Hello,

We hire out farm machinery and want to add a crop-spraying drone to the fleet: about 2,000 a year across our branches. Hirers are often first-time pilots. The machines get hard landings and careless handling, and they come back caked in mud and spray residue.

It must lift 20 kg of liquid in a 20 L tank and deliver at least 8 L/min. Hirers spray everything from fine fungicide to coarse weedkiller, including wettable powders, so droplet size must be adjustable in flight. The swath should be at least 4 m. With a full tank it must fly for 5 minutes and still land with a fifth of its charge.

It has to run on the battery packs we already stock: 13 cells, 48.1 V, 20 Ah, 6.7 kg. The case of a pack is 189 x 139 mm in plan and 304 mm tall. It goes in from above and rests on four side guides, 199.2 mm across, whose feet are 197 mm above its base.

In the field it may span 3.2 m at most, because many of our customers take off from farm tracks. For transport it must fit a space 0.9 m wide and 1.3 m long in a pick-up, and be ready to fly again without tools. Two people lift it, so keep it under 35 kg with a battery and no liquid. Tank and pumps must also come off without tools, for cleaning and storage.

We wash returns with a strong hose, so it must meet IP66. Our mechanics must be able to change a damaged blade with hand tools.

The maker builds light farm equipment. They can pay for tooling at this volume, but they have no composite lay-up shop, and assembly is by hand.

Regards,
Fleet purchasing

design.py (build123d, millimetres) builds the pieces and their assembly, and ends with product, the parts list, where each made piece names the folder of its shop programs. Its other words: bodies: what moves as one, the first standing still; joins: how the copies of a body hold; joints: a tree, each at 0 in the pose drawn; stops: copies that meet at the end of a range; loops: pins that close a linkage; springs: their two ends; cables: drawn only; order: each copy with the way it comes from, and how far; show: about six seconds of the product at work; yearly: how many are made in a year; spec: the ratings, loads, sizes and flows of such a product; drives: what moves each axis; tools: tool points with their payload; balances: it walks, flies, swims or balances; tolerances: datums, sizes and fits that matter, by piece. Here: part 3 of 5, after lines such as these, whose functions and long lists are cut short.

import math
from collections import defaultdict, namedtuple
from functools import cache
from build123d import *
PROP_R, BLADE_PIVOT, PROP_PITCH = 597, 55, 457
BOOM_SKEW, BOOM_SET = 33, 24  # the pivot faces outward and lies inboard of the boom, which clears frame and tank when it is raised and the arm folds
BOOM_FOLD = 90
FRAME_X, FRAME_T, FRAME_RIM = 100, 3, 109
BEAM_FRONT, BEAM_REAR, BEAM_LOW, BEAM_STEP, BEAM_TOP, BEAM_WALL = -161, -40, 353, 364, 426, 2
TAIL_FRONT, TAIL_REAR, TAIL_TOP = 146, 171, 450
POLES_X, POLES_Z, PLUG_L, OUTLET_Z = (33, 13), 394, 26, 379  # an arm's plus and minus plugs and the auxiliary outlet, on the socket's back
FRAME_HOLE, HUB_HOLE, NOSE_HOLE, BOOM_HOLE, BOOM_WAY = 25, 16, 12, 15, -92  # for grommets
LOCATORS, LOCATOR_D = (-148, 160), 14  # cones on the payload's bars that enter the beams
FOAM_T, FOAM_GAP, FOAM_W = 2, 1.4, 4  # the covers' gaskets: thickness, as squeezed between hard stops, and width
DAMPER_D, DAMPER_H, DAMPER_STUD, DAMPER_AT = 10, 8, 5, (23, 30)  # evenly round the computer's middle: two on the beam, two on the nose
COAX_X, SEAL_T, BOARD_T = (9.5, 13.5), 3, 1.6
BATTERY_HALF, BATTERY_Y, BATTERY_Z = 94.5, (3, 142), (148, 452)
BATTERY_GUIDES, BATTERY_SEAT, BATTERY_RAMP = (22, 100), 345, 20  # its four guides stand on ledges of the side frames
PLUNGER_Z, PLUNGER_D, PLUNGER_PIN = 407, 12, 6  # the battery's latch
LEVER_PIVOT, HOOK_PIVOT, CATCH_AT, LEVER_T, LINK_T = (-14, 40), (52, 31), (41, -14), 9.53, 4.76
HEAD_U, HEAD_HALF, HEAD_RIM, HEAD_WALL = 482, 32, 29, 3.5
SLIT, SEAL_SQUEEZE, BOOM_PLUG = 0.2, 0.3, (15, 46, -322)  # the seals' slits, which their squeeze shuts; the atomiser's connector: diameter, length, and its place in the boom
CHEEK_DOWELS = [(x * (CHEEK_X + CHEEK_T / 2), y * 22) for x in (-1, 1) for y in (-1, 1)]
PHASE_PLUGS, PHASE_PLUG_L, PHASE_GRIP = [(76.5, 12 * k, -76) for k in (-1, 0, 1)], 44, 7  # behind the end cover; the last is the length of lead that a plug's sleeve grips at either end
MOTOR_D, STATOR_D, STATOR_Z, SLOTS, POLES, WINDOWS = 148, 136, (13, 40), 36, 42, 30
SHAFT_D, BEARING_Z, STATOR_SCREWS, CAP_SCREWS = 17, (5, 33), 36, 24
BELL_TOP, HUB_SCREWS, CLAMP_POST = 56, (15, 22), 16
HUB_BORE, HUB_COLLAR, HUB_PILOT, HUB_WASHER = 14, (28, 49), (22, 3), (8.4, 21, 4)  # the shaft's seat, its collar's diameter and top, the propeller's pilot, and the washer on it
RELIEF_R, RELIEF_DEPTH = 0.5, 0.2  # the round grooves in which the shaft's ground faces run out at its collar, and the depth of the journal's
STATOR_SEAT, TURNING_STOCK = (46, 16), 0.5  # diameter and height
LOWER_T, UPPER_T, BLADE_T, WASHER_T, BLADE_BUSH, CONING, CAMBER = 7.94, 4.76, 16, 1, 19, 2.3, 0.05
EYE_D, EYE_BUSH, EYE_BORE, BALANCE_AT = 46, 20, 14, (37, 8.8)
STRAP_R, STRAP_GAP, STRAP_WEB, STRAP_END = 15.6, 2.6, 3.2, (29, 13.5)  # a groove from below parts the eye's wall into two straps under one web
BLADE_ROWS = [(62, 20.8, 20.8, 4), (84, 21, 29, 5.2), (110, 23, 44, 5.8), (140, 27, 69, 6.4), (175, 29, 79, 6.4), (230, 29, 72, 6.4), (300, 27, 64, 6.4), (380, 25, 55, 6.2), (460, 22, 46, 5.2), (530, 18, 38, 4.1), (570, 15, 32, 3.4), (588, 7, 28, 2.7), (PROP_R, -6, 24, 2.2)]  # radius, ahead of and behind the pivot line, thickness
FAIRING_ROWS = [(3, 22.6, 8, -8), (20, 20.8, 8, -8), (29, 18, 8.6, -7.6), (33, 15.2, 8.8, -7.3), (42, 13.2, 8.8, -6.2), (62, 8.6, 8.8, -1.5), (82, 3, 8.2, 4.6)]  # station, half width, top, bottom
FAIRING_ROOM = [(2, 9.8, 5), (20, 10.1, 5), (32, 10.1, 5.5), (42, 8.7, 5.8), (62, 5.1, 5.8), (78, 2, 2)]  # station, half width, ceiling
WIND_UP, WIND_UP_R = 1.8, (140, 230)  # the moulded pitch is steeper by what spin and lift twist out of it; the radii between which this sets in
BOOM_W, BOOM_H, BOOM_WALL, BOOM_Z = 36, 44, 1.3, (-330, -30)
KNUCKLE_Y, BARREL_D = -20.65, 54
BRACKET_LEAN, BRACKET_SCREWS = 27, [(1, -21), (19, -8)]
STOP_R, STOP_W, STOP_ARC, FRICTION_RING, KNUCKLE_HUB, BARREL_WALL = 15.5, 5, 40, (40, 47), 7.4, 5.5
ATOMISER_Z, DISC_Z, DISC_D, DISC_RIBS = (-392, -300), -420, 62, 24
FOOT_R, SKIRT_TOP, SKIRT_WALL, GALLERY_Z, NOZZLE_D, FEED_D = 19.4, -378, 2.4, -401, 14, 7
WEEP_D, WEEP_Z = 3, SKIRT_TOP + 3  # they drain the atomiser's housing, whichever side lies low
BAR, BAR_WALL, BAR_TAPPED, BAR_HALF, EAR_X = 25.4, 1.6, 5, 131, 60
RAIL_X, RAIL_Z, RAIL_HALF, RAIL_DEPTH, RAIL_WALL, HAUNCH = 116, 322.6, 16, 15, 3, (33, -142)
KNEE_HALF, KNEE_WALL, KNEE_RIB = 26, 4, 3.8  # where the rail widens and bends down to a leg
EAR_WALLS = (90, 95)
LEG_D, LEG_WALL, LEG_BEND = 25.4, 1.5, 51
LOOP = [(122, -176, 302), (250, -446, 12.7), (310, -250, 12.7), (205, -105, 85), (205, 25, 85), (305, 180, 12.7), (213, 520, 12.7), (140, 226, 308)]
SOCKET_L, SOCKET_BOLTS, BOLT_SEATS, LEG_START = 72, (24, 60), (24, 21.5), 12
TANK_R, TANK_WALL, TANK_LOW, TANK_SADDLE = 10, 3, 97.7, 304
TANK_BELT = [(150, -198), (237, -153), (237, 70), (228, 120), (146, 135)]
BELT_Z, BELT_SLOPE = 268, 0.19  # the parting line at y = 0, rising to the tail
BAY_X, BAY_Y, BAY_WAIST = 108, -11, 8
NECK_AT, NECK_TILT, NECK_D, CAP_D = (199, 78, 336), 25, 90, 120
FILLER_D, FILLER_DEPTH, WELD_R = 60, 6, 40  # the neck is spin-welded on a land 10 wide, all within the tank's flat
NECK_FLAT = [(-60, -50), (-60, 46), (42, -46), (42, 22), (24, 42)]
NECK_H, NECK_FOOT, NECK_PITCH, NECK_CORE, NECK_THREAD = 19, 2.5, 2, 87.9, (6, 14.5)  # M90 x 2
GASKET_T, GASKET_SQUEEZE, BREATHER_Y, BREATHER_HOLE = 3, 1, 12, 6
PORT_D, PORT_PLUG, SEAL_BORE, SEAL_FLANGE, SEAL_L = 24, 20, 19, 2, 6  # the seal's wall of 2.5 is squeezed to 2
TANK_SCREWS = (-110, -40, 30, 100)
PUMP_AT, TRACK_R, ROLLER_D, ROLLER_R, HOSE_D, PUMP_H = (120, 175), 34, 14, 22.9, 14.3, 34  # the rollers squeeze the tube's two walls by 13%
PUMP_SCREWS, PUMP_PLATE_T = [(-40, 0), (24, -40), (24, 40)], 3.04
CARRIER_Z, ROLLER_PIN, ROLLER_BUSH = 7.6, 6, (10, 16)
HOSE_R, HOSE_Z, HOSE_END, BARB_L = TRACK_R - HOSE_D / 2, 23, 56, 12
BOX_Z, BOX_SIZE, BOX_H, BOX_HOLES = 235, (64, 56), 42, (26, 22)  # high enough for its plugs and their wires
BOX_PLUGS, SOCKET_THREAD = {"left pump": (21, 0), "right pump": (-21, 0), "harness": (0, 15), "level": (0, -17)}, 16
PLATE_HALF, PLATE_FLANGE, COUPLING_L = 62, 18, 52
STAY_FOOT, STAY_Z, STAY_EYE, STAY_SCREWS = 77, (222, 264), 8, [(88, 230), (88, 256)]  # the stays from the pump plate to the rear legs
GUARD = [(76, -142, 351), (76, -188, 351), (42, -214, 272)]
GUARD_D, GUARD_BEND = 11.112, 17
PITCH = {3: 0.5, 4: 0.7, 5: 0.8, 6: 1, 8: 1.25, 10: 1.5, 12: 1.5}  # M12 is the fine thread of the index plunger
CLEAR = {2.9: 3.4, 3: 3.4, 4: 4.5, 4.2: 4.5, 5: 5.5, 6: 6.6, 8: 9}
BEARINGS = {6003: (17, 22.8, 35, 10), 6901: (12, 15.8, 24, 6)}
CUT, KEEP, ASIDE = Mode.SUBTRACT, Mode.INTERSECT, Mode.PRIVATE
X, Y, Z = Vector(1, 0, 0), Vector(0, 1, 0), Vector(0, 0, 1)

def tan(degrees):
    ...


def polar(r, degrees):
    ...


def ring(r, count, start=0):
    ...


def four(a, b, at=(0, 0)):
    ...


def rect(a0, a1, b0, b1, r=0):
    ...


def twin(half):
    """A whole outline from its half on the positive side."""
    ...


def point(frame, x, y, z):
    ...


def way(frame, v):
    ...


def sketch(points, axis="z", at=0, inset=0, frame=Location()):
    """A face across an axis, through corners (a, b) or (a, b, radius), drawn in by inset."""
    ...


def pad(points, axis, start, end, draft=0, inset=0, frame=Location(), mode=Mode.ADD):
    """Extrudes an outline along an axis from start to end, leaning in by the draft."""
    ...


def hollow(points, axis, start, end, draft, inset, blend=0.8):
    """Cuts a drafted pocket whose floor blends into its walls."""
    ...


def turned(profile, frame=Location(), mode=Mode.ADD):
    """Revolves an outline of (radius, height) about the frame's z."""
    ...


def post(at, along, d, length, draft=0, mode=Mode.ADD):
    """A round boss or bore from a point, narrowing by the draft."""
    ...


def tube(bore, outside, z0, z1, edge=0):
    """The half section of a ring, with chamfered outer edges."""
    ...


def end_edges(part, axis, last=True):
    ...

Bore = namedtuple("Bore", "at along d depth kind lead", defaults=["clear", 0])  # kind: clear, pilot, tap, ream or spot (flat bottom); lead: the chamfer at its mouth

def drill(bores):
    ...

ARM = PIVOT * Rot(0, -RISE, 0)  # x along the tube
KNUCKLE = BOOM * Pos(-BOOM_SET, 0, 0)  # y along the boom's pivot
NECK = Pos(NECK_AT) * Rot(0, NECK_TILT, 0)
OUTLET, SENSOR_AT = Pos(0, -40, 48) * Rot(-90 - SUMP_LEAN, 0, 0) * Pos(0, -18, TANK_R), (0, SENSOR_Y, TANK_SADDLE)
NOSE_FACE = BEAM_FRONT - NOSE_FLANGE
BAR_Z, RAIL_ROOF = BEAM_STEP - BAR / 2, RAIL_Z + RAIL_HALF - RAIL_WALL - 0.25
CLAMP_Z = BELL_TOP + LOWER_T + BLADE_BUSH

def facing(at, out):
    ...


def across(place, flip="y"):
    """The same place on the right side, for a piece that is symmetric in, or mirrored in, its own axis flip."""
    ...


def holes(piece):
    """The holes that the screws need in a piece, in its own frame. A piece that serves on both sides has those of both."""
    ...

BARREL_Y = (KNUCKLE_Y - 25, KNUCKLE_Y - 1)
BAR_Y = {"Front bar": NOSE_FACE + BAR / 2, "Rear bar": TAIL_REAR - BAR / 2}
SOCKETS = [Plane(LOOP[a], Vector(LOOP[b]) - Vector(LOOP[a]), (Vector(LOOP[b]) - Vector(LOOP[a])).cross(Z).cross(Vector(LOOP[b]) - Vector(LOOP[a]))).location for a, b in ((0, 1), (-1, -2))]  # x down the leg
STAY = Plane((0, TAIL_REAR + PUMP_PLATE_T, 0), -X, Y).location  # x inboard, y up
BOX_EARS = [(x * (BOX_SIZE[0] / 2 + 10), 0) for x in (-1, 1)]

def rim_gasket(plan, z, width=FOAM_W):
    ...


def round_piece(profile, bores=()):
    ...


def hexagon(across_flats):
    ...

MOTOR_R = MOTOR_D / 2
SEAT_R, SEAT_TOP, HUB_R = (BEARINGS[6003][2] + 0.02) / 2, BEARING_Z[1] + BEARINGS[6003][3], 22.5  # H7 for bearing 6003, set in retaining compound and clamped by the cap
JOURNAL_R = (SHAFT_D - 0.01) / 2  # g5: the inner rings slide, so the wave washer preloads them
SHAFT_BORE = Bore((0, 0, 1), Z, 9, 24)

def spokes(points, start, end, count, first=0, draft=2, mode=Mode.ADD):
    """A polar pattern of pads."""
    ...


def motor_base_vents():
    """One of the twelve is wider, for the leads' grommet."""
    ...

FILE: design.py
@cache
def motor_base_casting():
    with BuildPart() as base:
        turned([(SEAT_R - 0.3, -0.5), (MOTOR_R, -0.5), (MOTOR_R - 0.2, 6), (MOTOR_R - 2.4, 6), (MOTOR_R - 2.6, 3), (53, 3), (51, 4), (HUB_R + 1.4, 4, 1.5), (HUB_R + 0.8, SEAT_TOP + 2), (15.6, SEAT_TOP + 2), (15.5, SEAT_TOP - 0.4), (SEAT_R - 1.2, SEAT_TOP - 0.4)])
        spokes(rect(HUB_R - 1, STATOR_SCREWS, -1.8, 1.8), 3, 13, 4, 45)
        for p in ring(STATOR_SCREWS, 4, 45):
            post((*p, 3), Z, 9, STATOR_SEAT[1] + TURNING_STOCK - 3, 2)
        for p in ring(CAP_SCREWS, 4):
            post((*p, 3), Z, 7, 6, 2)
    return base.part


def motor_base_holes():
    return holes("Motor base") + [Bore((*p, 0), Z, 4.02, 6, "ream", 0.3) for p in CHEEK_DOWELS]


def make_motor_base():
    with BuildPart() as base:
        add(motor_base_casting())
        add(motor_base_vents(), mode=CUT)
        turned([(0, -1), (MOTOR_R + 1, -1), (MOTOR_R + 1, 0), (SEAT_R + 0.5, 0), (SEAT_R, 0.5), (SEAT_R, SEAT_TOP), (0, SEAT_TOP)], mode=CUT)  # turned face and bearing seat
        turned(tube(STATOR_SEAT[0], MOTOR_D, STATOR_SEAT[1], BELL_TOP), mode=CUT)  # turned seat of the stator
        drill(motor_base_holes())
    return base.part


BEARING_CAP = [(0, -2), (CAP_SCREWS + 4, -2), (CAP_SCREWS + 4, 0), (SEAT_R - 0.05, 0), (SEAT_R - 0.05, BEARING_Z[0] - 0.4), (SEAT_R - 0.45, BEARING_Z[0]), (15, BEARING_Z[0]), (15, 0), (0, 0)]
BEARING_SPACER = tube(31, 2 * SEAT_R - 0.1, BEARING_Z[0] + BEARINGS[6003][3], BEARING_Z[1], 0.3)
CLIP_Z = (BEARING_Z[0] - 1.1, BEARING_Z[0])
# The bolt clamps the bell's hub on the shaft's collar with 16 kN, which holds 70 N m before it gapes; tilting at full rate and speed would bring 57, so above 2,100 rpm the flight computer slows the tilt, which holds it to 43. The seat only centres it.
SHAFT_TOP, SHAFT_SEAT = BELL_TOP + HUB_PILOT[1] - 0.5, (HUB_BORE + 0.015) / 2
MOTOR_SHAFT = [(0, SHAFT_TOP), (SHAFT_SEAT - 0.5, SHAFT_TOP), (SHAFT_SEAT, SHAFT_TOP - 0.5), (SHAFT_SEAT, HUB_COLLAR[1]), (HUB_COLLAR[0] / 2, HUB_COLLAR[1]), (HUB_COLLAR[0] / 2, SEAT_TOP + 1), (JOURNAL_R, SEAT_TOP + 1),
               (JOURNAL_R, CLIP_Z[1]), (8.1, CLIP_Z[1]), (8.1, CLIP_Z[0]), (JOURNAL_R, CLIP_Z[0]), (JOURNAL_R, 1.5), (SHAFT_D / 2 - 0.5, 1), (0, 1)]
SHAFT_THREAD = Bore((0, 0, SHAFT_TOP), -Z, 8, 19, "tap")
JOURNAL_RELIEF, SEAT_RELIEF = (JOURNAL_R - RELIEF_DEPTH, SEAT_TOP + 1 - RELIEF_R), (SHAFT_SEAT - RELIEF_R, HUB_COLLAR[1] + RELIEF_R)  # radius at the root, and height


def make_bearing_cap():
    return round_piece(BEARING_CAP, holes("Bearing cap"))


def make_bearing_spacer():
    return round_piece(BEARING_SPACER)


def make_motor_shaft():
    with BuildPart() as shaft:
        add(round_piece(MOTOR_SHAFT, [SHAFT_BORE, SHAFT_THREAD]))
        root, z = JOURNAL_RELIEF
        turned(tube(2 * root, 2 * (root + RELIEF_R), z, z + RELIEF_R))  # the corner that its relief rounds
        for root, z in (JOURNAL_RELIEF, SEAT_RELIEF):
            turned([(root, z - RELIEF_R, RELIEF_R), (HUB_COLLAR[0], z - RELIEF_R), (HUB_COLLAR[0], z + RELIEF_R), (root, z + RELIEF_R, RELIEF_R)], mode=CUT)
    return shaft.part


RING_R, RING_TOP, BELL_FOOT = MOTOR_R - 2.5, 44, SEAT_TOP + 1  # a wave washer under the bell takes up the end play


def bell_windows():
    return spokes(rect(63.5, 69, -5.2, 5.2, 1.5), 55, 45, WINDOWS, mode=ASIDE)


BELL_SPIGOT, BELL_HUB, BELL_PAD = RING_R - 0.015, HUB_COLLAR[0] / 2 + 0.5, 32  # radii


@cache
def bell_casting():
    """With stock on the propeller's seat and pilot, the ring's spigot and shoulder, and the hub's foot and bore."""
    s, pilot, top, foot = TURNING_STOCK, HUB_PILOT[0] / 2, BELL_TOP + HUB_PILOT[1], HUB_COLLAR[1]
    with BuildPart() as bell:
        turned([(HUB_BORE / 2 - s, top + s), (pilot + s, top + s), (pilot + s + 0.1, BELL_TOP + s), (BELL_PAD - 1, BELL_TOP + s), (BELL_PAD + 2, BELL_TOP - 1), (62, BELL_TOP - 2.5, 4), (MOTOR_R - 0.2, 48, 2), (MOTOR_R, RING_TOP - s),
                (BELL_SPIGOT + s, RING_TOP - s), (BELL_SPIGOT + s - 0.1, RING_TOP - 3), (RING_R - 2.2, RING_TOP - 3), (RING_R - 2.4, 47), (61.5, BELL_TOP - 5), (BELL_HUB + 0.2, BELL_TOP - 4, 1.5), (BELL_HUB, foot - s), (HUB_BORE / 2 - s - 0.3, foot - s)])
        for p in four(*HUB_SCREWS):
            post((*p, BELL_TOP - 1), -Z, 10, 8.5, 2)
        spokes(rect(BELL_HUB - 1, 50, -1.3, 1.3), BELL_TOP - 3, foot + 0.3, 6)
    return bell.part


def make_bell():
    pilot, top, foot, bore = HUB_PILOT[0] / 2 - 0.015, BELL_TOP + HUB_PILOT[1], HUB_COLLAR[1], HUB_BORE / 2
    with BuildPart() as bell:
        add(bell_casting())
        add(bell_windows(), mode=CUT)
        turned([(0, top), (pilot - 0.3, top), (pilot, top - 0.3), (pilot, BELL_TOP), (BELL_PAD + 3, BELL_TOP), (BELL_PAD + 3, top + 2), (0, top + 2)], mode=CUT)  # turned seat and pilot
        turned([(0, foot - 2), (BELL_HUB + 2, foot - 2), (BELL_HUB + 2, foot), (bore + 0.6, foot), (bore, foot + 0.6), (bore, top + 1), (0, top + 1)], mode=CUT)  # foot and bore,
        turned([(BELL_SPIGOT - 0.5, RING_TOP - 3.2), (BELL_SPIGOT, RING_TOP - 2.7), (BELL_SPIGOT, RING_TOP), (MOTOR_R + 1, RING_TOP), (MOTOR_R + 1, RING_TOP - 3.2)], mode=CUT)  # and the spigot, in one chucking
        drill(holes("Bell"))
    return bell.part


CLAMP_END = BLADE_PIVOT + 16
LOWER_CLAMP = twin([(22, -30, 7), (32, -17, 12), (CLAMP_END, -15, 14), (CLAMP_END, 15, 14), (32, 17, 12), (22, 30, 7)])
UPPER_CLAMP = twin([(14, -23, 30), (38, -17, 40), (CLAMP_END, -16, 15), (CLAMP_END, 16, 15), (38, 17, 40), (14, 23, 30)])


def lower_clamp_holes():
    return holes("Lower clamp") + [Bore((0, 0, BELL_TOP + LOWER_T), -Z, HUB_PILOT[0], LOWER_T + 1.5, "ream")]  # pilots on the bell


def upper_clamp_holes():
    return holes("Upper clamp") + [Bore((*p, CLAMP_Z + UPPER_T), -Z, d, 6) for p, d in [((0, 0), 9)] + [(p, 11) for p in four(13, 13)]]


def make_lower_clamp():
    with BuildPart() as clamp:
        pad(LOWER_CLAMP, "z", BELL_TOP, BELL_TOP + LOWER_T)
        drill(lower_clamp_holes())
    return clamp.part


def make_upper_clamp():
    with BuildPart() as clamp:
        pad(UPPER_CLAMP, "z", CLAMP_Z, CLAMP_Z + UPPER_T)
        drill(upper_clamp_holes())
    return clamp.part

def blade_camber(row, f):
    """The point at the share f of a row's chord, from the leading edge: twisted to the pitch, coned so that spin offsets lift at the root, drooping at the tip."""
    r, ahead, behind, _ = row
    twist = math.atan(PROP_PITCH / (2 * math.pi * max(r, 175))) * min((r - BLADE_ROWS[0][0]) / 76, 1)
    twist += math.radians(WIND_UP) * min(max(r - WIND_UP_R[0], 0) / (WIND_UP_R[1] - WIND_UP_R[0]), 1)
    y = ahead - f * (ahead + behind)
    camber = 4 * CAMBER * f * (1 - f) * (ahead + behind) * min((r - BLADE_ROWS[0][0]) / 76, 1)
    return Vector(r - BLADE_PIVOT, y, y * math.tan(twist) + camber + (r - BLADE_ROWS[0][0]) * tan(CONING) - 18 * (max(r - 530, 0) / (PROP_R - 530)) ** 3)


def blade_section(row):
    """Thick at the nose and thin at the tail, so that its mass lies forward and it doesn't flutter."""
    shares = (0, 0.04, 0.12, 0.3, 0.5, 0.75, 1)
    half = [0.45 + (row[3] / 2 - 0.45) * k for k in (0.2, 0.72, 1, 0.97, 0.62, 0.22, 0)]
    upper, lower = ([blade_camber(row, f) + Z * (h * side) for f, h in zip(shares, half)] for side in (1, -1))
    nose, tail = blade_camber(row, 0) + Y * 0.4, blade_camber(row, 1) - Y * 0.3
    edges = [Edge.make_spline(side, parameters=list(shares)) for side in (upper, lower)]
    return Face(Wire([edges[0], Edge.make_line(upper[-1], tail), Edge.make_line(tail, lower[-1]), edges[1], Edge.make_line(lower[0], nose), Edge.make_line(nose, upper[0])]))


def blade_level(x, y):
    """The height of the blade's middle over a point near its root."""
    r = max(x + BLADE_PIVOT, BLADE_ROWS[0][0])
    a, b = next((a, b) for a, b in zip(BLADE_ROWS, BLADE_ROWS[1:]) if r <= b[0])
    inner, outer = (blade_camber(row, (row[1] - y) / (row[1] + row[2])).Z for row in (a, b))
    return inner + (outer - inner) * (r - a[0]) / (b[0] - a[0])


def blade_bore():
    return post((0, 0, -BLADE_T / 2), Z, EYE_BUSH + 0.35, BLADE_T, 0.55, ASIDE)


def strap_groove():
    end, half = STRAP_END
    outer, inner = ([(end, half + gap, 1.15), (16, STRAP_R + gap - 0.3, 20), (-STRAP_R - gap, STRAP_R + gap, STRAP_R + gap - 0.3)] for gap in (STRAP_GAP, 0))
    outer, inner = (side + [(x, -y, r) for x, y, r in side[::-1]] for side in (outer, inner))
    return pad(outer + inner[::-1], "z", -BLADE_T / 2 - 1, BLADE_T / 2 - STRAP_WEB, 1, -0.1, mode=ASIDE)


@cache
def make_left_blade():
    """Turns anticlockwise, seen from above. Two give 440 N at 2,800 rpm for 23 N m, and flutter only from 3,400.
    The walls of the fairing, which is open below, run round the eye's bush as a double strap."""
    r, h = EYE_D / 2, BLADE_T / 2
    fairing = [[(w, blade_level(x, w)), (w - 0.4, top, 1.2), (0.4 - w, top, 1.2), (-w, blade_level(x, -w)), (0.3 - w, low), (w - 0.3, low)] for x, w, top, low in FAIRING_ROWS]
    with BuildPart() as blade:
        loft([blade_section(row) for row in BLADE_ROWS], ruled=True)
        turned([(0, h), (r - 0.15, h), (r, 0), (r - 0.15, -h), (0, -h)])
        loft([sketch(section, "x", row[0]) for section, row in zip(fairing, FAIRING_ROWS)], ruled=True)
        loft([sketch(twin([(w + 0.2, -h - 2), (w, top, w / 4)]), "x", x) for x, w, top in FAIRING_ROOM], ruled=True, mode=CUT)
        add([blade_bore(), strap_groove()], mode=CUT)
        post((BALANCE_AT[0], 0, 7), -Z, 8.4, 10, 1)
        post((BALANCE_AT[0], 0, BALANCE_AT[1]), -Z, 3.4, 10, mode=CUT)
    return blade.part


EYE_LINER = tube(EYE_BORE, EYE_BUSH, -BLADE_T / 2 + 0.1, BLADE_T / 2 - 0.1, 0.5)


def make_eye_bush():
    return round_piece(EYE_LINER)


# ======== Boom
def bracket_top(drop):
    """All that lies above the channel's floor, lowered by drop."""
    return pad(rect(440, 620, -110, 110), "z", -HEAD_HALF - drop, 60, frame=KNUCKLE.inverse() * ARM, mode=ASIDE)


BARREL_R = BARREL_D / 2
BRACKET_OUTLINE = [(70 * tan(BRACKET_LEAN) - BARREL_R, 86), (-BARREL_R, 16, BARREL_R), (-BARREL_R, -BARREL_R, BARREL_R), (BARREL_R, -BARREL_R, BARREL_R), (BARREL_R, 6, 20), (80 * tan(BRACKET_LEAN) + BARREL_R, 86)]


def stop_arcs(width, y0, y1, first, angle):
    """Two opposite arcs about the boom's pivot."""
    section = sketch(rect(STOP_R - width / 2, STOP_R + width / 2, y0, y1))
    return [revolve(Rot(0, first + turn, 0) * section, Axis.Y, angle, mode=ASIDE) for turn in (90, 270)]


def stop_slots():
    """The grooves in which the knuckle's lugs run."""
    return stop_arcs(STOP_W + 0.8, BARREL_Y[1] - 3, BARREL_Y[1] + 1, -STOP_ARC / 2 - 0.1, BOOM_FOLD + STOP_ARC + 0.2)


@cache
def boom_bracket_casting():
    with BuildPart() as room:
        pad(BRACKET_OUTLINE, "y", BARREL_Y[0], BARREL_Y[1] - BARREL_WALL, 2, inset=2.5)
        add(bracket_top(6), mode=CUT)
    with BuildPart() as bracket:
        pad(BRACKET_OUTLINE, "y", *BARREL_Y, 1.5)
        add(bracket_top(0), mode=CUT)
        add(room.part, mode=CUT)
        post((0, BARREL_Y[1] - 1, 0), -Y, 12.5, 23, 2)
        for y, inward in zip(BARREL_Y, (Y, -Y)):  # cored leads of the thread
            post((0, y, 0), inward, 4.6, 11, 2, CUT)
    return bracket.part


def boom_bracket_holes():
    return [b for b in holes("Boom bracket") if b.d != 6] + [Bore((0, BARREL_Y[1], 0), -Y, 6, 26.5, "tap")]


@cache
def make_left_boom_bracket():
    slot = stop_slots()
    with BuildPart() as bracket:
        add(boom_bracket_casting())
        add(slot, mode=CUT)
        drill(boom_bracket_holes())
    return bracket.part


def make_pivot_cap():
    r = BARREL_R
    with BuildPart() as cap:
        turned([(3.3, 0), (8, 0), (8.5, 11), (17, 11), (18, 9), (r - 2.7, 9), (r - 2.2, 0), (r, 0), (r - 0.6, 11.2, 2), (19.5, 11.2), (18.3, 13.2, 1), (6.3, 13.2, 1), (5.8, 2.5), (3.3, 2.5)], facing((0, BARREL_Y[0], 0), -Y))
    return cap.part


PLUG_HALF, PLUG_END = 9, -76


@cache
def knuckle_moulding():
    eye, seat, outside = 24.5, BOOM_Z[1] + 0.6, BOOM_SET + BOOM_W / 2 - 1
    crown = eye * tan(22.5)
    plug = [(BOOM_SET - PLUG_HALF, seat), (BOOM_SET - PLUG_HALF, PLUG_END, 4), (BOOM_SET + PLUG_HALF, PLUG_END, 4), (BOOM_SET + PLUG_HALF, seat)]
    outline = plug + [(outside, seat, 2), (outside, eye + crown - outside, 15), (crown, eye, eye), (-eye, eye, eye), (-eye, seat, eye)]
    back = -KNUCKLE_Y - 0.4
    with BuildPart() as knuckle:
        pad(outline, "y", back, KNUCKLE_Y, 1)
        pad(outline, "y", back, KNUCKLE_Y + 3.5, 0.8, inset=2.5, mode=CUT)
        post((0, KNUCKLE_Y + 1, 0), Y, 17, KNUCKLE_HUB - 1, 1)
        for a in range(0, 360, 60):  # ribs round the hub
            pad(rect(7, eye - 1, -1.2, 1.2), "y", KNUCKLE_Y + 1, KNUCKLE_Y + KNUCKLE_HUB - 0.3, 1.5, frame=Rot(0, a, 0))
        web = BOOM_SET - PLUG_HALF + 1.3  # the plug's inner wall runs on across the head
        pad(rect(web - 1.2, web + 1.2, seat + 1, eye + crown - web - 2.2), "y", KNUCKLE_Y + 1, back - 0.5, 0.5)
        post((0, KNUCKLE_Y - 1, 0), Y, 8.3, 10, mode=CUT)
        add(stop_arcs(STOP_W, KNUCKLE_Y - 3.6, KNUCKLE_Y + 1, -STOP_ARC / 2, STOP_ARC))
        for z in (-42, -66):
            post((BOOM_SET, KNUCKLE_Y + 1, z), Y, 8.4, 14.5, 1)
    return knuckle.part


@cache
def make_left_knuckle():
    with BuildPart() as knuckle:
        add(knuckle_moulding())
        drill(holes("Knuckle"))
    return knuckle.part


BOOM_SECTION = rect(-BOOM_W / 2, BOOM_W / 2, -BOOM_H / 2, BOOM_H / 2, 10)


def boom_tube_holes():
    return holes("Boom tube") + [Bore((0, BOOM_H / 2, BOOM_WAY), -Y, BOOM_HOLE, 3)]  # the lead's way in


def make_boom_tube():
    with BuildPart() as boom:
        pad(BOOM_SECTION, "z", *BOOM_Z)
        pad(BOOM_SECTION, "z", *BOOM_Z, inset=BOOM_WALL, mode=CUT)
        drill(boom_tube_holes())
    return boom.part


@cache
def atomiser_housing_casting():
    """The motor stands on its floor, which the liquid cools from below."""
    low, top = ATOMISER_Z
    foot = rect(-FOOT_R, FOOT_R, -FOOT_R, FOOT_R, FOOT_R - 0.1)
    with BuildPart() as housing:
        loft([sketch(BOOM_SECTION, "z", top, -2.4), sketch(BOOM_SECTION, "z", BOOM_Z[0], -2.05), sketch(foot, "z", SKIRT_TOP + 1, -0.2), sketch(foot, "z", low)], ruled=True)
        loft([sketch(BOOM_SECTION, "z", top, -0.7), sketch(BOOM_SECTION, "z", BOOM_Z[0], -0.1), sketch(foot, "z", SKIRT_TOP + 1, 2.5), sketch(foot, "z", low + 2.5, 2.9)], ruled=True, mode=CUT)
    return housing.part


def atomiser_housing_holes():
    weeps = [Bore((end * (FOOT_R + 1), 0, WEEP_Z), X * -end, WEEP_D, 5) for end in (-1, 1)]
    return holes("Atomiser housing") + [Bore((0, 0, ATOMISER_Z[0]), Z, 8, 3)] + weeps


def make_atomiser_housing():
    with BuildPart() as housing:
        add(atomiser_housing_casting())
        drill(atomiser_housing_holes())
    return housing.part


FEED_Z = (ATOMISER_Z[0] + GALLERY_Z) / 2


@cache
def skirt_moulding():
    """The liquid enters a gallery under the housing, and leaves all round the shaft onto the disc's hub."""
    top, out, floor, n, r = ATOMISER_Z[0], FOOT_R + SKIRT_WALL, GALLERY_Z - SKIRT_WALL, NOZZLE_D / 2, DISC_D / 2 - 1.5
    flare = [(out, SKIRT_TOP), (out + 0.3, top), (r - 0.1, DISC_Z + 16), (r, DISC_Z + 14), (r - 2, DISC_Z + 14), (r - 2.1, DISC_Z + 15.2), (out - 0.8, top - 2.6), (19, top - 2.6)]
    return round_piece([*flare, (18.7, floor, 1.5), (n + 2.2, floor, 1), (n + 2, DISC_Z + 8), (n, DISC_Z + 8), (n + 0.2, GALLERY_Z, 1), (16.3, GALLERY_Z, 0.8), (16.5, top), (FOOT_R + 0.08, top), (FOOT_R + 0.3, SKIRT_TOP)])


def skirt_holes():
    return holes("Skirt") + [Bore((0, DISC_D / 2, FEED_Z), -Y, FEED_D, 17)]


def make_skirt():
    with BuildPart() as skirt:
        add(skirt_moulding())
        drill(skirt_holes())
    return skirt.part


def d_section(d, flat, z0, z1):
    """A round shaft with a flat on -x."""
    with BuildPart() as shaft:
        post((0, 0, z0), Z, d, z1 - z0)
        pad(rect(-d, -flat, -d, d), "z", z0, z1, mode=CUT)
    return shaft.part


def d_section_y(d, flat, z0, z1):
    """The same with the flat on -y."""
    with BuildPart() as shaft:
        post((0, 0, z0), Z, d, z1 - z0)
        pad(rect(-d, d, -d, -flat), "z", z0, z1, mode=CUT)
    return shaft.part


@cache
def disc_moulding():
    """A shallow dish whose ribs form channels from the middle to the rim."""
    r = DISC_D / 2
    with BuildPart() as disc:
        turned([(0, DISC_Z), (14, DISC_Z), (r - 0.1, DISC_Z + 6), (r, DISC_Z + 8), (r - 0.8, DISC_Z + 8), (13.7, DISC_Z + 2), (5.3, DISC_Z + 2), (5, DISC_Z + 10), (0, DISC_Z + 10)])
        rib = loft([sketch([(11, DISC_Z + 1.5), (14, DISC_Z + 1.5), (r - 1.2, DISC_Z + 6.8), (r - 1.3, DISC_Z + 11), (18, DISC_Z + 11), (11.1, DISC_Z + 6)], "y", y) for y in (-0.55, 0.55)], ruled=True, mode=ASIDE)
        add([Rot(0, 0, 360 * k / DISC_RIBS) * rib for k in range(DISC_RIBS)])
        add(d_section_y(6.05, 2.55, DISC_Z + 2, DISC_Z + 11), mode=CUT)
    return disc.part


def disc_holes():
    return [b._replace(depth=3) for b in holes("Disc")]


def make_disc():
    with BuildPart() as disc:
        add(disc_moulding())
        drill(disc_holes())
    return disc.part


# ======== Payload
def faceted(half):
    """The convex solid through the corners of its left half and their mirror images."""
    return ConvexPolyhedron([(s * x, y, z) for x, y, z in half for s in (-1, 1)], mode=ASIDE)


def belt(x, y, above=0):
    return x, y, BELT_Z + BELT_SLOPE * y + above


@cache
def tank_core():
    """The tank's facets, one corner radius inside its skin."""
    low = TANK_LOW + TANK_R
    seat = [tuple(point(NECK, u, v, -TANK_R)) for u, v in NECK_FLAT]
    corners = [belt(*p) for p in TANK_BELT] + seat + [(146, -122, 306), (182, -152, 286), (140, -190, low), (225, -156, low), (225, 32, low), (146, 48, low)]
    with BuildPart() as core:
        add(faceted(corners))
        add(faceted([(x, y, z) for x, z in ((136, TANK_SADDLE - TANK_R), (143.2, TANK_SADDLE - TANK_R + 7), (146, 400)) for y in (-260, 200)]), mode=CUT)  # saddle for the rails
        bay = lambda h: [belt(x + abs(h) / 50, y - abs(h) / 50, h - BAY_WAIST) for x, y in ((BAY_X - 8, BAY_Y), (BAY_X, BAY_Y + 8), (BAY_X, 200))]
        add([faceted(bay(0) + bay(h)) for h in (-230, 120)], mode=CUT)  # the battery's bay
        add(faceted([(130, -200, low - 10), (52, -128, low - 10), (88, -202, 222), (122, -206, 222)]), mode=CUT)  # scoop in the front
        add(faceted([(40, -104, low + 5), (40, -26, low + 5), (14, -80, 48), (14, -40, 48)]))  # sump
    return core.part


@cache
def tank_body(inset=0):
    return offset(tank_core(), TANK_R - inset, kind=Kind.ARC, mode=ASIDE)


def tank_holes():
    nuts = [Bore((x * (RAIL_X - 2), y, TANK_SADDLE), -Z, 7, 5) for x in (-1, 1) for y in TANK_SCREWS]
    return nuts + [Bore(SENSOR_AT, -Z, PORT_D, 5), Bore(OUTLET.position, -way(OUTLET, Z), PORT_D, 5)]


@cache
def tank_moulding():
    skin, room = tank_body(), tank_body(TANK_WALL)
    with BuildPart() as tank:
        add(skin)
        add(room, mode=CUT)
    return tank.part


def make_tank():
    shell = tank_moulding()
    with BuildPart() as tank:
        add(shell)
        for neck in (NECK, across(NECK)):
            turned(tube(0, FILLER_D, -FILLER_DEPTH, FILLER_DEPTH), neck, CUT)
        drill(tank_holes())
    return tank.part


BREATHER = Bore((0, BREATHER_Y, NECK_H + 1), -Z, BREATHER_HOLE, 4)
NECK_LIP, GASKET = NECK_H - GASKET_T + GASKET_SQUEEZE, (80, NECK_CORE + 0.3)


def make_filler_neck():
    r, spigot, tip = NECK_D / 2, FILLER_D / 2 - 0.3, NECK_CORE / 2 - 0.3
    return round_piece([(spigot - 2.4, -3), (spigot - 0.05, -3), (spigot, 0), (WELD_R, 0), (r + 0.05, NECK_FOOT), (r - 0.11, NECK_THREAD[1] - 1), (tip, NECK_THREAD[1]), (tip - 0.1, NECK_LIP), (r - 3.8, NECK_LIP), (r - 4, 5), (WELD_R - 1.5, 3.4), (spigot - 2.3, 3.4)])


@cache
def filler_cap_moulding():
    r, top, bore = CAP_D / 2, NECK_H + 7, NECK_CORE / 2
    with BuildPart() as cap:
        turned([(0, NECK_H - 2), (31, NECK_H - 2), (37.5, top - 2.5), (bore - 2.4, top - 2.5), (bore - 2.2, NECK_H), (bore - 0.13, NECK_H), (bore, NECK_THREAD[0]), (bore + 3.6, NECK_THREAD[0]), (bore + 3.8, top - 2.5), (r - 4, top - 2.5),
                (r - 2.4, 8), (r, 8), (r - 1.4, top, 3), (36, top, 2), (30, NECK_H + 0.5, 2), (0, NECK_H + 0.5)])
        pad(rect(-33, 33, -1.7, 1.7), "z", NECK_H - 0.5, top - 0.5, 2)  # grip
    return cap.part


def make_filler_cap():  # its thread is cut after moulding
    with BuildPart() as cap:
        add(filler_cap_moulding())
        turned(tube(NECK_CORE - 1, NECK_D, NECK_THREAD[0] - 1, NECK_THREAD[1]), mode=CUT)
        drill([BREATHER])
    return cap.part


def make_cap_gasket():
    return round_piece(tube(*GASKET, NECK_H - GASKET_T, NECK_H))


Station = namedtuple("Station", "place y half top depth wall")  # a place whose x runs along the rail, the y at which the section is taken, and the section's sizes


def rail_profile(station, inside=False):
    """An upturned channel with bevelled shoulders."""
    w, lean = station.half - 0.1 - station.wall * inside, tan(1.5)
    top, low = station.top - (RAIL_WALL + 0.25) * inside, -station.depth - RAIL_WALL * inside
    bevel = 9 - 1.8 * inside
    return twin([(w - lean * low, low), (w - lean * (top - bevel), top - bevel), (w - bevel, top)])


def rail_stations():
    front, rear = SOCKETS
    level = lambda x, y, half, depth, wall=KNEE_WALL: Station(Pos(x, y, RAIL_Z) * Rot(0, 0, 90), y, half, RAIL_HALF, depth, wall)
    tip = lambda socket: Station(socket, point(socket, SOCKET_L + 25, 0, 0).Y, 15.5, 15.5, RAIL_DEPTH - 2, KNEE_WALL)
    return [tip(front), Station(front, LOOP[0][1] - 12, KNEE_HALF - 3, 24, RAIL_DEPTH - 2, KNEE_WALL), level(RAIL_X + 1, NOSE_FACE - 6, KNEE_HALF, HAUNCH[0] + 6), level(RAIL_X - 2.5, HAUNCH[1], KNEE_HALF - 3.5, RAIL_DEPTH + 1.5),
            level(RAIL_X - 0.5, -126, RAIL_HALF + 0.5, RAIL_DEPTH, RAIL_WALL), level(RAIL_X, 130, RAIL_HALF, RAIL_DEPTH, RAIL_WALL), level(RAIL_X - 2, TAIL_FRONT, RAIL_HALF + 2, RAIL_DEPTH),
            level(RAIL_X + 1, TAIL_REAR + 2, KNEE_HALF - 5, 26), level(133, 205, KNEE_HALF - 4, 25), Station(rear, LOOP[-1][1] + 4, KNEE_HALF - 4, 19, 17, KNEE_WALL), tip(rear)]


def rail_section(station, profile):
    along = way(station.place, X)
    corners = [point(station.place, 0, math.copysign(1, along.Y) * a, b) for a, b in profile]
    return [p + along * ((station.y - p.Y) / along.Y) for p in corners]


def rail_loft(inside=False, wider=0, deeper=0):
    return loft([Face(Wire.make_polygon(rail_section(s, rail_profile(s._replace(half=s.half + wider, depth=s.depth + deeper), inside)))) for s in rail_stations()], ruled=True, mode=ASIDE)


def rail_ends():
    return [pad(rect(-40, 40, -60, 40), "x", SOCKET_L, SOCKET_L + 70, frame=socket, mode=ASIDE) for socket in SOCKETS]


def leg_ways():
    """Open below; their flats lie on the landing tube."""
    r = LEG_D / 2 + 0.05
    return [pad(twin([(r + 0.9, -40), (r - 0.11, 0.42 * r), (0.42 * r, r)]), "x", LEG_START - 0.5, SOCKET_L + 1, frame=socket, mode=ASIDE) for socket in SOCKETS]


def rail_ears():
    """They reach inboard under the bars, against the legs' splay."""
    return [pad(rect(EAR_X - 11, RAIL_X - 4, y - BAR / 2, y + BAR / 2, 4), "z", RAIL_Z - 36, RAIL_Z + RAIL_HALF, 0.8, -0.4, mode=ASIDE) for y in BAR_Y.values()]


def ear_pockets():
    """On both sides of the rail's inboard wall."""
    rooms = [room for y, wall in zip(BAR_Y.values(), EAR_WALLS) for room in (rect(EAR_X - 8.5, wall, y - 10.2, y + 10.2, 1.5), rect(wall + KNEE_WALL + 0.4, RAIL_X - 6, y - 9, y + 9, 1))]
    return [pad(room, "z", RAIL_Z - 36, RAIL_ROOF, 0.6, mode=ASIDE) for room in rooms]


def upright(p, q):
    """A level frame at p, whose x runs toward q."""
    return Pos(p.X, p.Y) * Rot(0, 0, math.degrees(math.atan2(q.Y - p.Y, q.X - p.X)))


def rail_ribs():
    """Across the channel at the ears' walls, and in a zigzag through the rear knee, against twist."""
    lines = [((RAIL_X - 30, y + dy), (RAIL_X + 30, y + dy)) for y in BAR_Y.values() for dy in (-11, 11)] + [((94, 175), (156, 196)), ((160, 201), (114, 218))]
    lines += [tuple(point(socket, 6, t, 0) for t in (-30, 30)) for socket in SOCKETS]
    return [pad(rect(0, math.hypot(q.X - p.X, q.Y - p.Y), -KNEE_RIB / 2, KNEE_RIB / 2), "z", RAIL_Z + RAIL_HALF, 250, 0.55, frame=upright(p, q), mode=ASIDE) for p, q in (map(Vector, line) for line in lines)]


def bolt_bosses():
    """At each bolt the walls bulge out to flat seats, fluted from below, and two webs reach in to the tube's flanks."""
    bosses = []
    for socket in SOCKETS:
        for u, seat in zip(SOCKET_BOLTS, BOLT_SEATS):
            p = point(socket, u, 0, 0)
            frame = upright(p, point(socket, u + 1, 0, 0))
            block = pad(rect(-6, 6, 0.15 - seat, seat - 0.15, 1), "z", p.Z + 6, p.Z - 40, -0.6, frame=frame, mode=ASIDE)
            webs = [pad(rect(side * 2.8, side * 6.5, -30, 30), "z", p.Z + 45, p.Z - 30, 0.55, frame=frame, mode=ASIDE) for side in (-1, 1)]
            bosses.append((block, *webs, pad(rect(-3, 3, 3.9 - seat, seat - 3.9, 1), "z", p.Z + 3.2, p.Z - 40, -0.7, frame=frame, mode=ASIDE)))
    return zip(*bosses)


@cache
def rail_moulding():
    body, (blocks, near_webs, far_webs, flutes) = rail_loft(), bolt_bosses()
    seats = [block & rail_loft(wider=10, deeper=0.6) for block in blocks]
    with BuildPart() as room:
        add(rail_loft(inside=True))
        for rib in (*rail_ribs(), *near_webs, *far_webs):
            add(rib, mode=CUT)
    with BuildPart() as rail:
        add(rail_ears())
        pad([(EAR_X - 13, RAIL_Z + 4), (RAIL_X - 20, RAIL_Z - 34), (RAIL_X - 20, 280), (EAR_X - 13, 280)], "y", -200, 200, mode=CUT)
        pad([(-200, RAIL_Z - HAUNCH[0]), (NOSE_FACE, RAIL_Z - HAUNCH[0]), (HAUNCH[1], RAIL_Z - RAIL_DEPTH), (200, RAIL_Z - RAIL_DEPTH), (200, 280), (-200, 280)], "x", 0, RAIL_X, mode=CUT)
        for solid in (body, *seats):
            add(solid)
        for void in (room.part, *rail_ends(), *leg_ways(), *ear_pockets(), *flutes):
            add(void, mode=CUT)
        for y in TANK_SCREWS:  # wells for the tank's screws
            post((RAIL_X - 2, y, RAIL_Z + RAIL_HALF - 1.5), -Z, 14.5, RAIL_Z + RAIL_HALF - 2.5 - TANK_SADDLE, 0.7)
            post((RAIL_X - 2, y, RAIL_Z + RAIL_HALF + 1), -Z, 10, RAIL_Z + RAIL_HALF - 3 - TANK_SADDLE, 0.7, CUT)
        for y in range(-14, 100, 16):  # ribs on its outer shoulder
            loft([sketch(rect(RAIL_X + x, RAIL_X + RAIL_HALF - 0.5 - k, y - 1.2 + k, y + 1.2 - k), "z", RAIL_Z + z) for x, z, k in ((14, 6.5, 0), (6.5, RAIL_HALF - 1, 0.3))], ruled=True)
    return rail.part


@cache
def make_left_rail():
    with BuildPart() as rail:
        add(rail_moulding())
        drill(holes("Rail"))
    return rail.part


def bent(points, radius, d, wall=0):
    """Tube or rod, bent through the corners."""
    with BuildPart() as piece:
        with BuildLine():
            path = FilletPolyline(*points, radius=radius)
        with BuildSketch(Plane(points[0], z_dir=Vector(points[1]) - Vector(points[0]))):
            Circle(d / 2)
            if wall:
                Circle(d / 2 - wall, mode=CUT)
        sweep(path=path)
    return piece.part


LOOP_PATH = [point(SOCKETS[0], LEG_START, 0, 0), *LOOP[1:-1], point(SOCKETS[1], LEG_START, 0, 0)]


@cache
def make_left_landing_loop():
    with BuildPart() as loop:
        add(bent(LOOP_PATH, LEG_BEND, LEG_D, LEG_WALL))
        drill(holes("Landing loop"))
    return loop.part


GUARD_PATH = [(GUARD[0][0], NOSE_FACE + BAR - BAR_WALL, GUARD[0][2])] + GUARD[1:]
GUARD_PATH += [(-x, y, z) for x, y, z in reversed(GUARD_PATH)]


def make_guard():
    with BuildPart() as guard:
        add(bent(GUARD_PATH, GUARD_BEND, GUARD_D))
        drill(holes("Guard"))
    return guard.part


def bar_holes(piece):
    """With the holes through which the key reaches the rail's bolts, and in front those for the guard."""
    y = BAR_Y[piece]
    found = [Bore((x * side, y, BEAM_STEP), -Z, 10, 6) for x in (RAIL_X, EAR_X) for side in (-1, 1)] + [b._replace(depth=min(b.depth, 10)) for b in holes(piece)]
    found.append(Bore((0, LOCATORS[piece == "Rear bar"], BEAM_STEP), -Z, 5, 10, "tap"))
    return found + [Bore((x * GUARD[0][0], NOSE_FACE, GUARD[0][2]), Y, 11.5, 6) for x in (-1, 1) if piece == "Front bar"]


def bar_section(piece):
    """Its top and outer walls are thick only where they are tapped: for the cone, the latches' keepers and, at the rear, the pump plate."""
    y, out, rear = BAR_Y[piece], math.copysign(1, BAR_Y[piece]), piece == "Rear bar"
    inner, outer, low, top, cone = y - out * (BAR / 2 - BAR_WALL), y + out * (BAR / 2 - BAR_WALL), BEAM_STEP - BAR + BAR_WALL, BEAM_STEP - BAR_WALL, LOCATORS[rear]
    strip, edge = y + out * (BAR / 2 - (BAR_TAPPED if rear else 4)), BAR_Z + 4 if rear else BAR_Z - 2
    void = [(inner, low, 1), (outer, low, 0.5), (outer, low + 1.2), (strip, low + 2.8), (strip, edge), (outer, edge + 2), (outer, top, 1),
            *((cone + out * half, z) for half, z in ((5, top), (4, BEAM_STEP - BAR_TAPPED), (-4, BEAM_STEP - BAR_TAPPED), (-5, top))), (inner, top, 0.5)]
    return Face(sketch(rect(y - BAR / 2, y + BAR / 2, BEAM_STEP - BAR, BEAM_STEP, 0.5), "x").outer_wire(), [sketch(void, "x").outer_wire()])


def cross_bar(piece):
    with BuildPart() as bar:
        extrude(bar_section(piece), amount=BAR_HALF, both=True)
        drill(bar_holes(piece))
    return bar.part


def make_front_bar():
    return cross_bar("Front bar")


def make_rear_bar():
    return cross_bar("Rear bar")


def pump_plate_holes():
    return holes("Pump plate") + [Bore((x * PUMP_AT[0], TAIL_REAR, PUMP_AT[1]), Y, 22.5, 4) for x in (-1, 1)]


FLANGE_Z = (STAY_Z[1] + 6, BEAM_STEP - 2)
WING_TOP, WING_TIP = Vector(PUMP_AT[0] - 14, STAY_Z[1] + 2), Vector(PUMP_AT[0] + 48, PUMP_AT[1] + 12)
WING_EDGE, WING_FLANGE = upright(WING_TOP, WING_TIP), (10, 90)  # x down the wing's outer edge, y outward; where the flange begins and ends on it
PUMP_WINDOW = rect(-50, 50, 273, 332, 14)


def pump_plate_outline(reach):
    """Flat, with its four flanges reaching so far beyond their bends' starts. A notch relieves each end of a bend."""
    (a, b), half = WING_FLANGE, PLATE_HALF + reach
    flange = [(a - 4, 0), (a - 4, -2, 1.9), (a, -2, 1.9), (a, reach), (b, reach), (b, -2, 1.9), (b + 4, -2, 1.9), (b + 4, 0)]
    return twin([(half, FLANGE_Z[1]), (half, FLANGE_Z[0]), (PLATE_HALF - 2, FLANGE_Z[0], 1.9), (PLATE_HALF - 2, WING_TOP.Y, 1.9), (WING_TOP.X, WING_TOP.Y, 8),
                 *((*tuple(point(WING_EDGE, x, y, 0))[:2], *r) for x, y, *r in flange), (WING_TIP.X, WING_TIP.Y, 10),
                 *((PUMP_AT[0] + x, PUMP_AT[1] + z, r) for x, z, r in ((48, -12, 10), (-16, -50, 10), (-36, -50, 10), (-66, -12, 20)))])


def make_pump_plate():
    """It hangs from the rear bar. A stay and a flange hold each wing, so that its first mode, at 93 Hz, lies well above the pumps' pulse of 25 and the rotors' 26 to 68 in hover."""
    t, back = PUMP_PLATE_T, TAIL_REAR + PUMP_PLATE_T
    flange = [(0, 0), (2 * t, 0, 2 * t), (2 * t, t + PLATE_FLANGE), (t, t + PLATE_FLANGE), (t, t, t), (0, t)]
    with BuildPart() as flanges:
        pad([(PLATE_HALF + x, TAIL_REAR + y, *r) for x, y, *r in flange], "z", *FLANGE_Z)
        pad([(x, -y, *r) for x, y, *r in flange], "x", *WING_FLANGE, frame=Plane.XZ.offset(-TAIL_REAR).location * WING_EDGE)
    with BuildPart() as plate:
        pad(pump_plate_outline(0), "y", TAIL_REAR, back)
        add([flanges.part, flanges.part.mirror(Plane.YZ)])
        pad(PUMP_WINDOW, "y", TAIL_REAR, back, mode=CUT)
        drill(pump_plate_holes())
    return plate.part


STAY_BOLT = STAY.inverse() * SOCKETS[1] * Pos(SOCKET_BOLTS[1], BOLT_SEATS[1] + 1, 0)  # y inboard, along the leg's bolt
STAY_LEAN = math.degrees(math.asin(way(STAY_BOLT, Y).Z))
STAY_L = STAY_BOLT.position.Z / math.cos(math.radians(STAY_LEAN))  # from the outer corner of its bend to that bolt
STAY_CORNER, STAY_SETBACK = STAY_BOLT.position.X + STAY_BOLT.position.Z * tan(STAY_LEAN), 2 * PUMP_PLATE_T * tan(45 - STAY_LEAN / 2)
STAY_WEB = [(STAY_SETBACK, STAY_Z[1]), (STAY_L - 17, STAY_BOLT.position.Y - 5.5, 10), (STAY_L - 6, STAY_BOLT.position.Y + STAY_EYE, 7), (STAY_L + STAY_EYE, STAY_BOLT.position.Y + STAY_EYE, 7), (STAY_L + STAY_EYE, STAY_BOLT.position.Y - STAY_EYE - 4, 10), (STAY_SETBACK + 30, STAY_Z[0], 20), (STAY_SETBACK, STAY_Z[0])]


def pump_stay_holes():
    return [b._replace(depth=5) for b in holes("Pump stay")] + [Bore(STAY_BOLT.position, way(STAY_BOLT, Y), CLEAR[5], 5, "pilot")]


@cache
def make_left_pump_stay():
    t, web = PUMP_PLATE_T, Pos(STAY_CORNER, 0, 0) * Rot(0, -90 - STAY_LEAN, 0)  # x along the web, z outboard
    bend = [(-STAY_FOOT, 0), (STAY_CORNER, 0, 2 * t), *((p.X, p.Z) for p in (point(web, STAY_SETBACK + 1, 0, z) for z in (0, -t))), (STAY_CORNER + STAY_SETBACK / 2, t, t), (-STAY_FOOT, t)]
    with BuildPart() as stay:
        pad(bend, "y", *STAY_Z)
        pad([(max(x, STAY_SETBACK + 0.5), *rest) for x, *rest in STAY_WEB], "z", 0, -t, frame=web)
        drill(pump_stay_holes())
    return stay.part


PUMP_TRACK = [(40, -TRACK_R, 3), (40, TRACK_R, 3), (-TRACK_R, TRACK_R, TRACK_R), (-TRACK_R, -TRACK_R, TRACK_R)]


def pump_slots():
    """The notches that grip the tube."""
    return [pad([(y - 7, PUMP_H + 1), (y - 6.4, HOSE_Z - 7, 6), (y + 6.4, HOSE_Z - 7, 6), (y + 7, PUMP_H + 1)], "x", 36, 46, mode=ASIDE) for y in (-HOSE_R, HOSE_R)]


@cache
def pump_body_moulding():
    with BuildPart() as body:
        pad(PUMP_TRACK, "z", PUMP_H, 0, 0.6, inset=-3.2)
        for p in PUMP_SCREWS:
            post((*p, PUMP_H), -Z, 10.6, PUMP_H, 0.6)
            post((*p, PUMP_H), -Z, 4.8, PUMP_H, 0.6, CUT)
        hollow(PUMP_TRACK, "z", PUMP_H, 3, 0.6, -0.2, 1.2)
        add(pump_slots(), mode=CUT)
    return body.part


def pump_body_holes():
    return holes("Pump body") + [Bore((0, 0, 3), -Z, 12, 4)]


def make_pump_body():
    with BuildPart() as body:
        add(pump_body_moulding())
        drill(pump_body_holes())
    return body.part


@cache
def pump_lid_moulding():
    with BuildPart() as lid:
        pad(PUMP_TRACK, "z", PUMP_H, PUMP_H + 3, 2, inset=-3.2)
        for p in PUMP_SCREWS:
            post((*p, PUMP_H), Z, 10.6, 3, 2)
    return lid.part


def make_pump_lid():
    with BuildPart() as lid:
        add(pump_lid_moulding())
        drill(holes("Pump lid"))
    return lid.part


CARRIER = [(*p, 9) for p in ring(ROLLER_R + 16, 3)]
CARRIER_DRIVE = [polar(4.03, a) for a in range(-135, 136, 15)]  # for the shaft with its flat
CARRIER_DRIVE[0], CARRIER_DRIVE[-1] = (-3.03, -2.66), (-3.03, 2.66)


def carrier_holes():
    return [Bore((*p, CARRIER_Z + LINK_T), -Z, ROLLER_PIN - 0.03, LINK_T + 2, "ream") for p in ring(ROLLER_R, 3)]


def make_roller_carrier():
    with BuildPart() as carrier:
        pad(CARRIER, "z", CARRIER_Z, CARRIER_Z + LINK_T)
        pad(CARRIER_DRIVE, "z", CARRIER_Z, CARRIER_Z + LINK_T, mode=CUT)
        drill(carrier_holes())
    return carrier.part


ROLLER = tube(ROLLER_BUSH[0], ROLLER_D, CARRIER_Z + LINK_T + 0.2, PUMP_H - 0.2, 0.5)


def make_roller():
    return round_piece(ROLLER)


BOX_PLAN = rect(-BOX_SIZE[0] / 2 - 4.5, BOX_SIZE[0] / 2 + 4.5, -BOX_SIZE[1] / 2 - 4.5, BOX_SIZE[1] / 2 + 4.5, 5)


@cache
def payload_box_moulding():
    with BuildPart() as box:
        pad(BOX_PLAN, "z", 0, BOX_H, 1.5)
        fillet(end_edges(box, Axis.Z), 2.5)
        pad(rect(BOX_EARS[0][0] - 6, BOX_EARS[1][0] + 6, -7, 7, 5), "z", 0, 3, 2)
        hollow(BOX_PLAN, "z", 0, BOX_H - 2.2, 1.5, 2.2)
        for p in BOX_EARS:  # stops for the gasket
            post((*p, 0), -Z, 7, FOAM_GAP, 5)
        for p in four(*BOX_HOLES):
            post((*p, BOX_H - 1), -Z, 7, BOX_H - 9 - BOARD_T, 0.7)
            post((*p, 8 + BOARD_T), Z, 2.4, 11, 0.5, CUT)
    return box.part


def payload_box_holes():
    return [b for b in holes("Payload box") if b.kind == "clear"] + [Bore((*p, BOX_H), -Z, {"level": NOSE_HOLE, "harness": SOCKET_THREAD + 0.5}.get(use, HUB_HOLE), 3) for use, p in BOX_PLUGS.items()]


def make_payload_box():
    with BuildPart() as box:
        add(payload_box_moulding())
        drill(payload_box_holes())
    return box.part


def make_box_gasket():
    return rim_gasket(BOX_PLAN, -FOAM_GAP)


# ======== Bought units
def bought_holes(piece):
    return [b._replace(depth=b.depth - 2 * PITCH[b.d] + 1, kind="spot") if b.kind == "tap" else b._replace(kind="spot") for b in holes(piece)]


BATTERY_BLADES = [(-20, 400), (20, 400), (-4, 412), (4, 412)]  # both poles, and the CAN bus of its management board

def battery_bumpers():
    """Rubber caps on the four top corners."""
    (y0, y1), top, w = BATTERY_Y, BATTERY_Z[1], BATTERY_HALF
    with BuildPart(mode=ASIDE) as bumpers:
        pad(rect(-w, w, y0, y1, 14), "z", top - 6, top + 2)
        fillet(end_edges(bumpers, Axis.Z), 4)
        pad(rect(-w + 26, w - 26, y0 - 1, y1 + 1), "z", top - 6, top + 2, mode=CUT)
        pad(rect(-w - 1, w + 1, y0 + 30, y1 - 30), "z", top - 6, top + 2, mode=CUT)
    return bumpers.part


def make_battery():
    (y0, y1), (z0, z1), w = BATTERY_Y, BATTERY_Z, BATTERY_HALF
    with BuildPart() as battery:
        pad(rect(-w, w, y0, y1, 14), "z", z0 + 14, z1)
        chamfer(end_edges(battery, Axis.Z), 5)
        pad(rect(-w, w, y0, y1, 14), "z", z0 + 14, z0, BATTERY_RAMP)  # the ramps lead it in and push the latch's pin back
        for y in BATTERY_GUIDES:
            pad(rect(-FRAME_X + 0.4, FRAME_X - 0.4, y - 4, y + 4, 2), "z", BATTERY_SEAT, 415)
        pads = rect(-60, 60, -1.6, TAIL_FRONT - 0.4, 2)
        pad(pads, "z", BATTERY_SEAT, BEAM_TOP - 1)
        pad(pads, "z", BATTERY_SEAT, BATTERY_SEAT - 14, BATTERY_RAMP)
        pad(rect(-45, 45, -24, 10, 5), "z", BEAM_TOP - 1, z1 - 4)  # the plug, over its blades
        for x, low in BATTERY_BLADES:
            pad(rect(x - 1.5, x + 1.5, -21, -7), "z", low, BEAM_TOP)
        for x in range(-60, 61, 6):  # cooling ribs
            pad(rect(x - 1.5, x + 1.5, 74, y1 - 6), "z", z1 - 1, z1 + 1.5)
        add(battery_bumpers())
        pad(rect(-52, 52, 50, 92, 12), "z", z1 + 2, z1 - 16, mode=CUT)
        pad(twin([(80, z1 - 2), (76, z1 + 13, 8)]), "y", 50, 72)  # handle
        pad(twin([(52, z1 - 3), (50, z1 + 3, 3)]), "y", 49, 73, mode=CUT)
        pad(rect(-42, 30, 22, 40, 8), "z", z1 - 1, z1 + 1)  # button and charge lamps
        post((20, 31, z1), Z, 13, 2.5)
        for x in range(-32, 8, 10):
            post((x, 31, z1), Z, 4, 1.8)
        post((0, TAIL_FRONT, PLUNGER_Z), -Y, PLUNGER_PIN + 0.6, 7.5, mode=CUT)  # for the latch
    return battery.part


def make_plunger_body():
    with BuildPart() as body:
        turned(tube(0, PLUNGER_D, TAIL_FRONT - TAIL_REAR, 1, 0.9))
        pad(hexagon(14), "z", 0, 7)
        post((0, 0, 7), -Z, PLUNGER_PIN + 0.06, 40, mode=CUT)
    return body.part


def make_plunger_pin():
    """With the lever by which it is drawn."""
    r, tip = PLUNGER_PIN / 2, TAIL_FRONT - TAIL_REAR - PLUNGER_PIN
    with BuildPart() as pin:
        turned([(0, tip), (r - 1, tip), (r, tip + 1), (r, 7.3), (7.7, 7.3), (7.7, 19, 2), (0, 19)])
        pad([(0, 9), (-34, 14, 8), (-58, 33, 3), (-54, 39, 3), (-30, 22, 8), (0, 18)], "x", -6, 6)
        pad([(-39, 16.5, 2), (-60, 33, 3), (-54, 41, 3), (-33, 25.5, 2)], "x", -17, 17)
    return pin.part


def make_battery_socket():
    """Its top stands clear of the battery, whose weight is on the side frames."""
    with BuildPart() as socket:
        pad(rect(-45, 45, BEAM_REAR, -2, 3), "z", 370, BEAM_TOP - 1.5)
        chamfer(end_edges(socket, Axis.Z), 1.5)
        pad(rect(-62, 62, 385, 405, 4), "y", BEAM_REAR, BEAM_REAR + 6)
        for x, low in BATTERY_BLADES:
            pad(rect(x - 1.6, x + 1.6, -21.2, -6.8), "z", low - 1, BEAM_TOP, mode=CUT)
        for x in (*POLES_X, *(-x for x in POLES_X)):
            post((x, BEAM_REAR, POLES_Z), -Y, 8.03, 14)
        drill(bought_holes("Battery socket"))
    return socket.part


def make_damper():
    r = DAMPER_D / 2
    with BuildPart() as damper:
        turned([(0, -DAMPER_STUD), (1.5, -DAMPER_STUD), (1.5, 0), (r, 0), (r, 1), (r - 1, DAMPER_H / 2, 6), (r, DAMPER_H - 1), (r, DAMPER_H), (0, DAMPER_H)])
        post((0, 0, DAMPER_H), -Z, 3, 4, mode=CUT)
    return damper.part


def make_power_plug():
    return round_piece([(4, 0), (6.5, 0), (6.5, PLUG_L - 6), (5.5, PLUG_L), (0, PLUG_L), (0, 14.5), (4, 14.5)])


def make_phase_plug():
    """Plug and socket, mated, under their shrunk sleeve."""
    start, end = -PHASE_GRIP, PHASE_PLUG_L + PHASE_GRIP
    return round_piece([(3.25, start), (4.6, start), (4.6, 0), (5.5, 4), (5.5, PHASE_PLUG_L - 4), (4.6, PHASE_PLUG_L), (4.6, end), (3.25, end)])


def make_atomiser_plug():
    """Plug and socket, mated."""
    d, length, _ = BOOM_PLUG
    return round_piece([(2.45, 0), (4.5, 0), (d / 2 - 1, 8), (d / 2 - 1, 16), (d / 2, 16), (d / 2, length - 16), (d / 2 - 1, length - 16), (d / 2 - 1, length - 8), (4.5, length), (2.45, length)])


def make_harness_socket():
    return round_piece([(0, -9), (SOCKET_THREAD / 2, -9), (SOCKET_THREAD / 2, 0), (10, 0), (10, 3), (7.5, 3), (7.5, 12), (0, 12)])


def make_harness_plug():
    return round_piece([(7.5, 3.5), (10, 3.5), (10, 17), (8, 18), (8, 32), (4.5, 40), (0, 40), (0, 12), (7.5, 12)])


def make_panel_nut():
    with BuildPart() as nut:
        pad(hexagon(19), "z", 0, 3)
        post((0, 0, 0), Z, SOCKET_THREAD, 3, mode=CUT)
    return nut.part
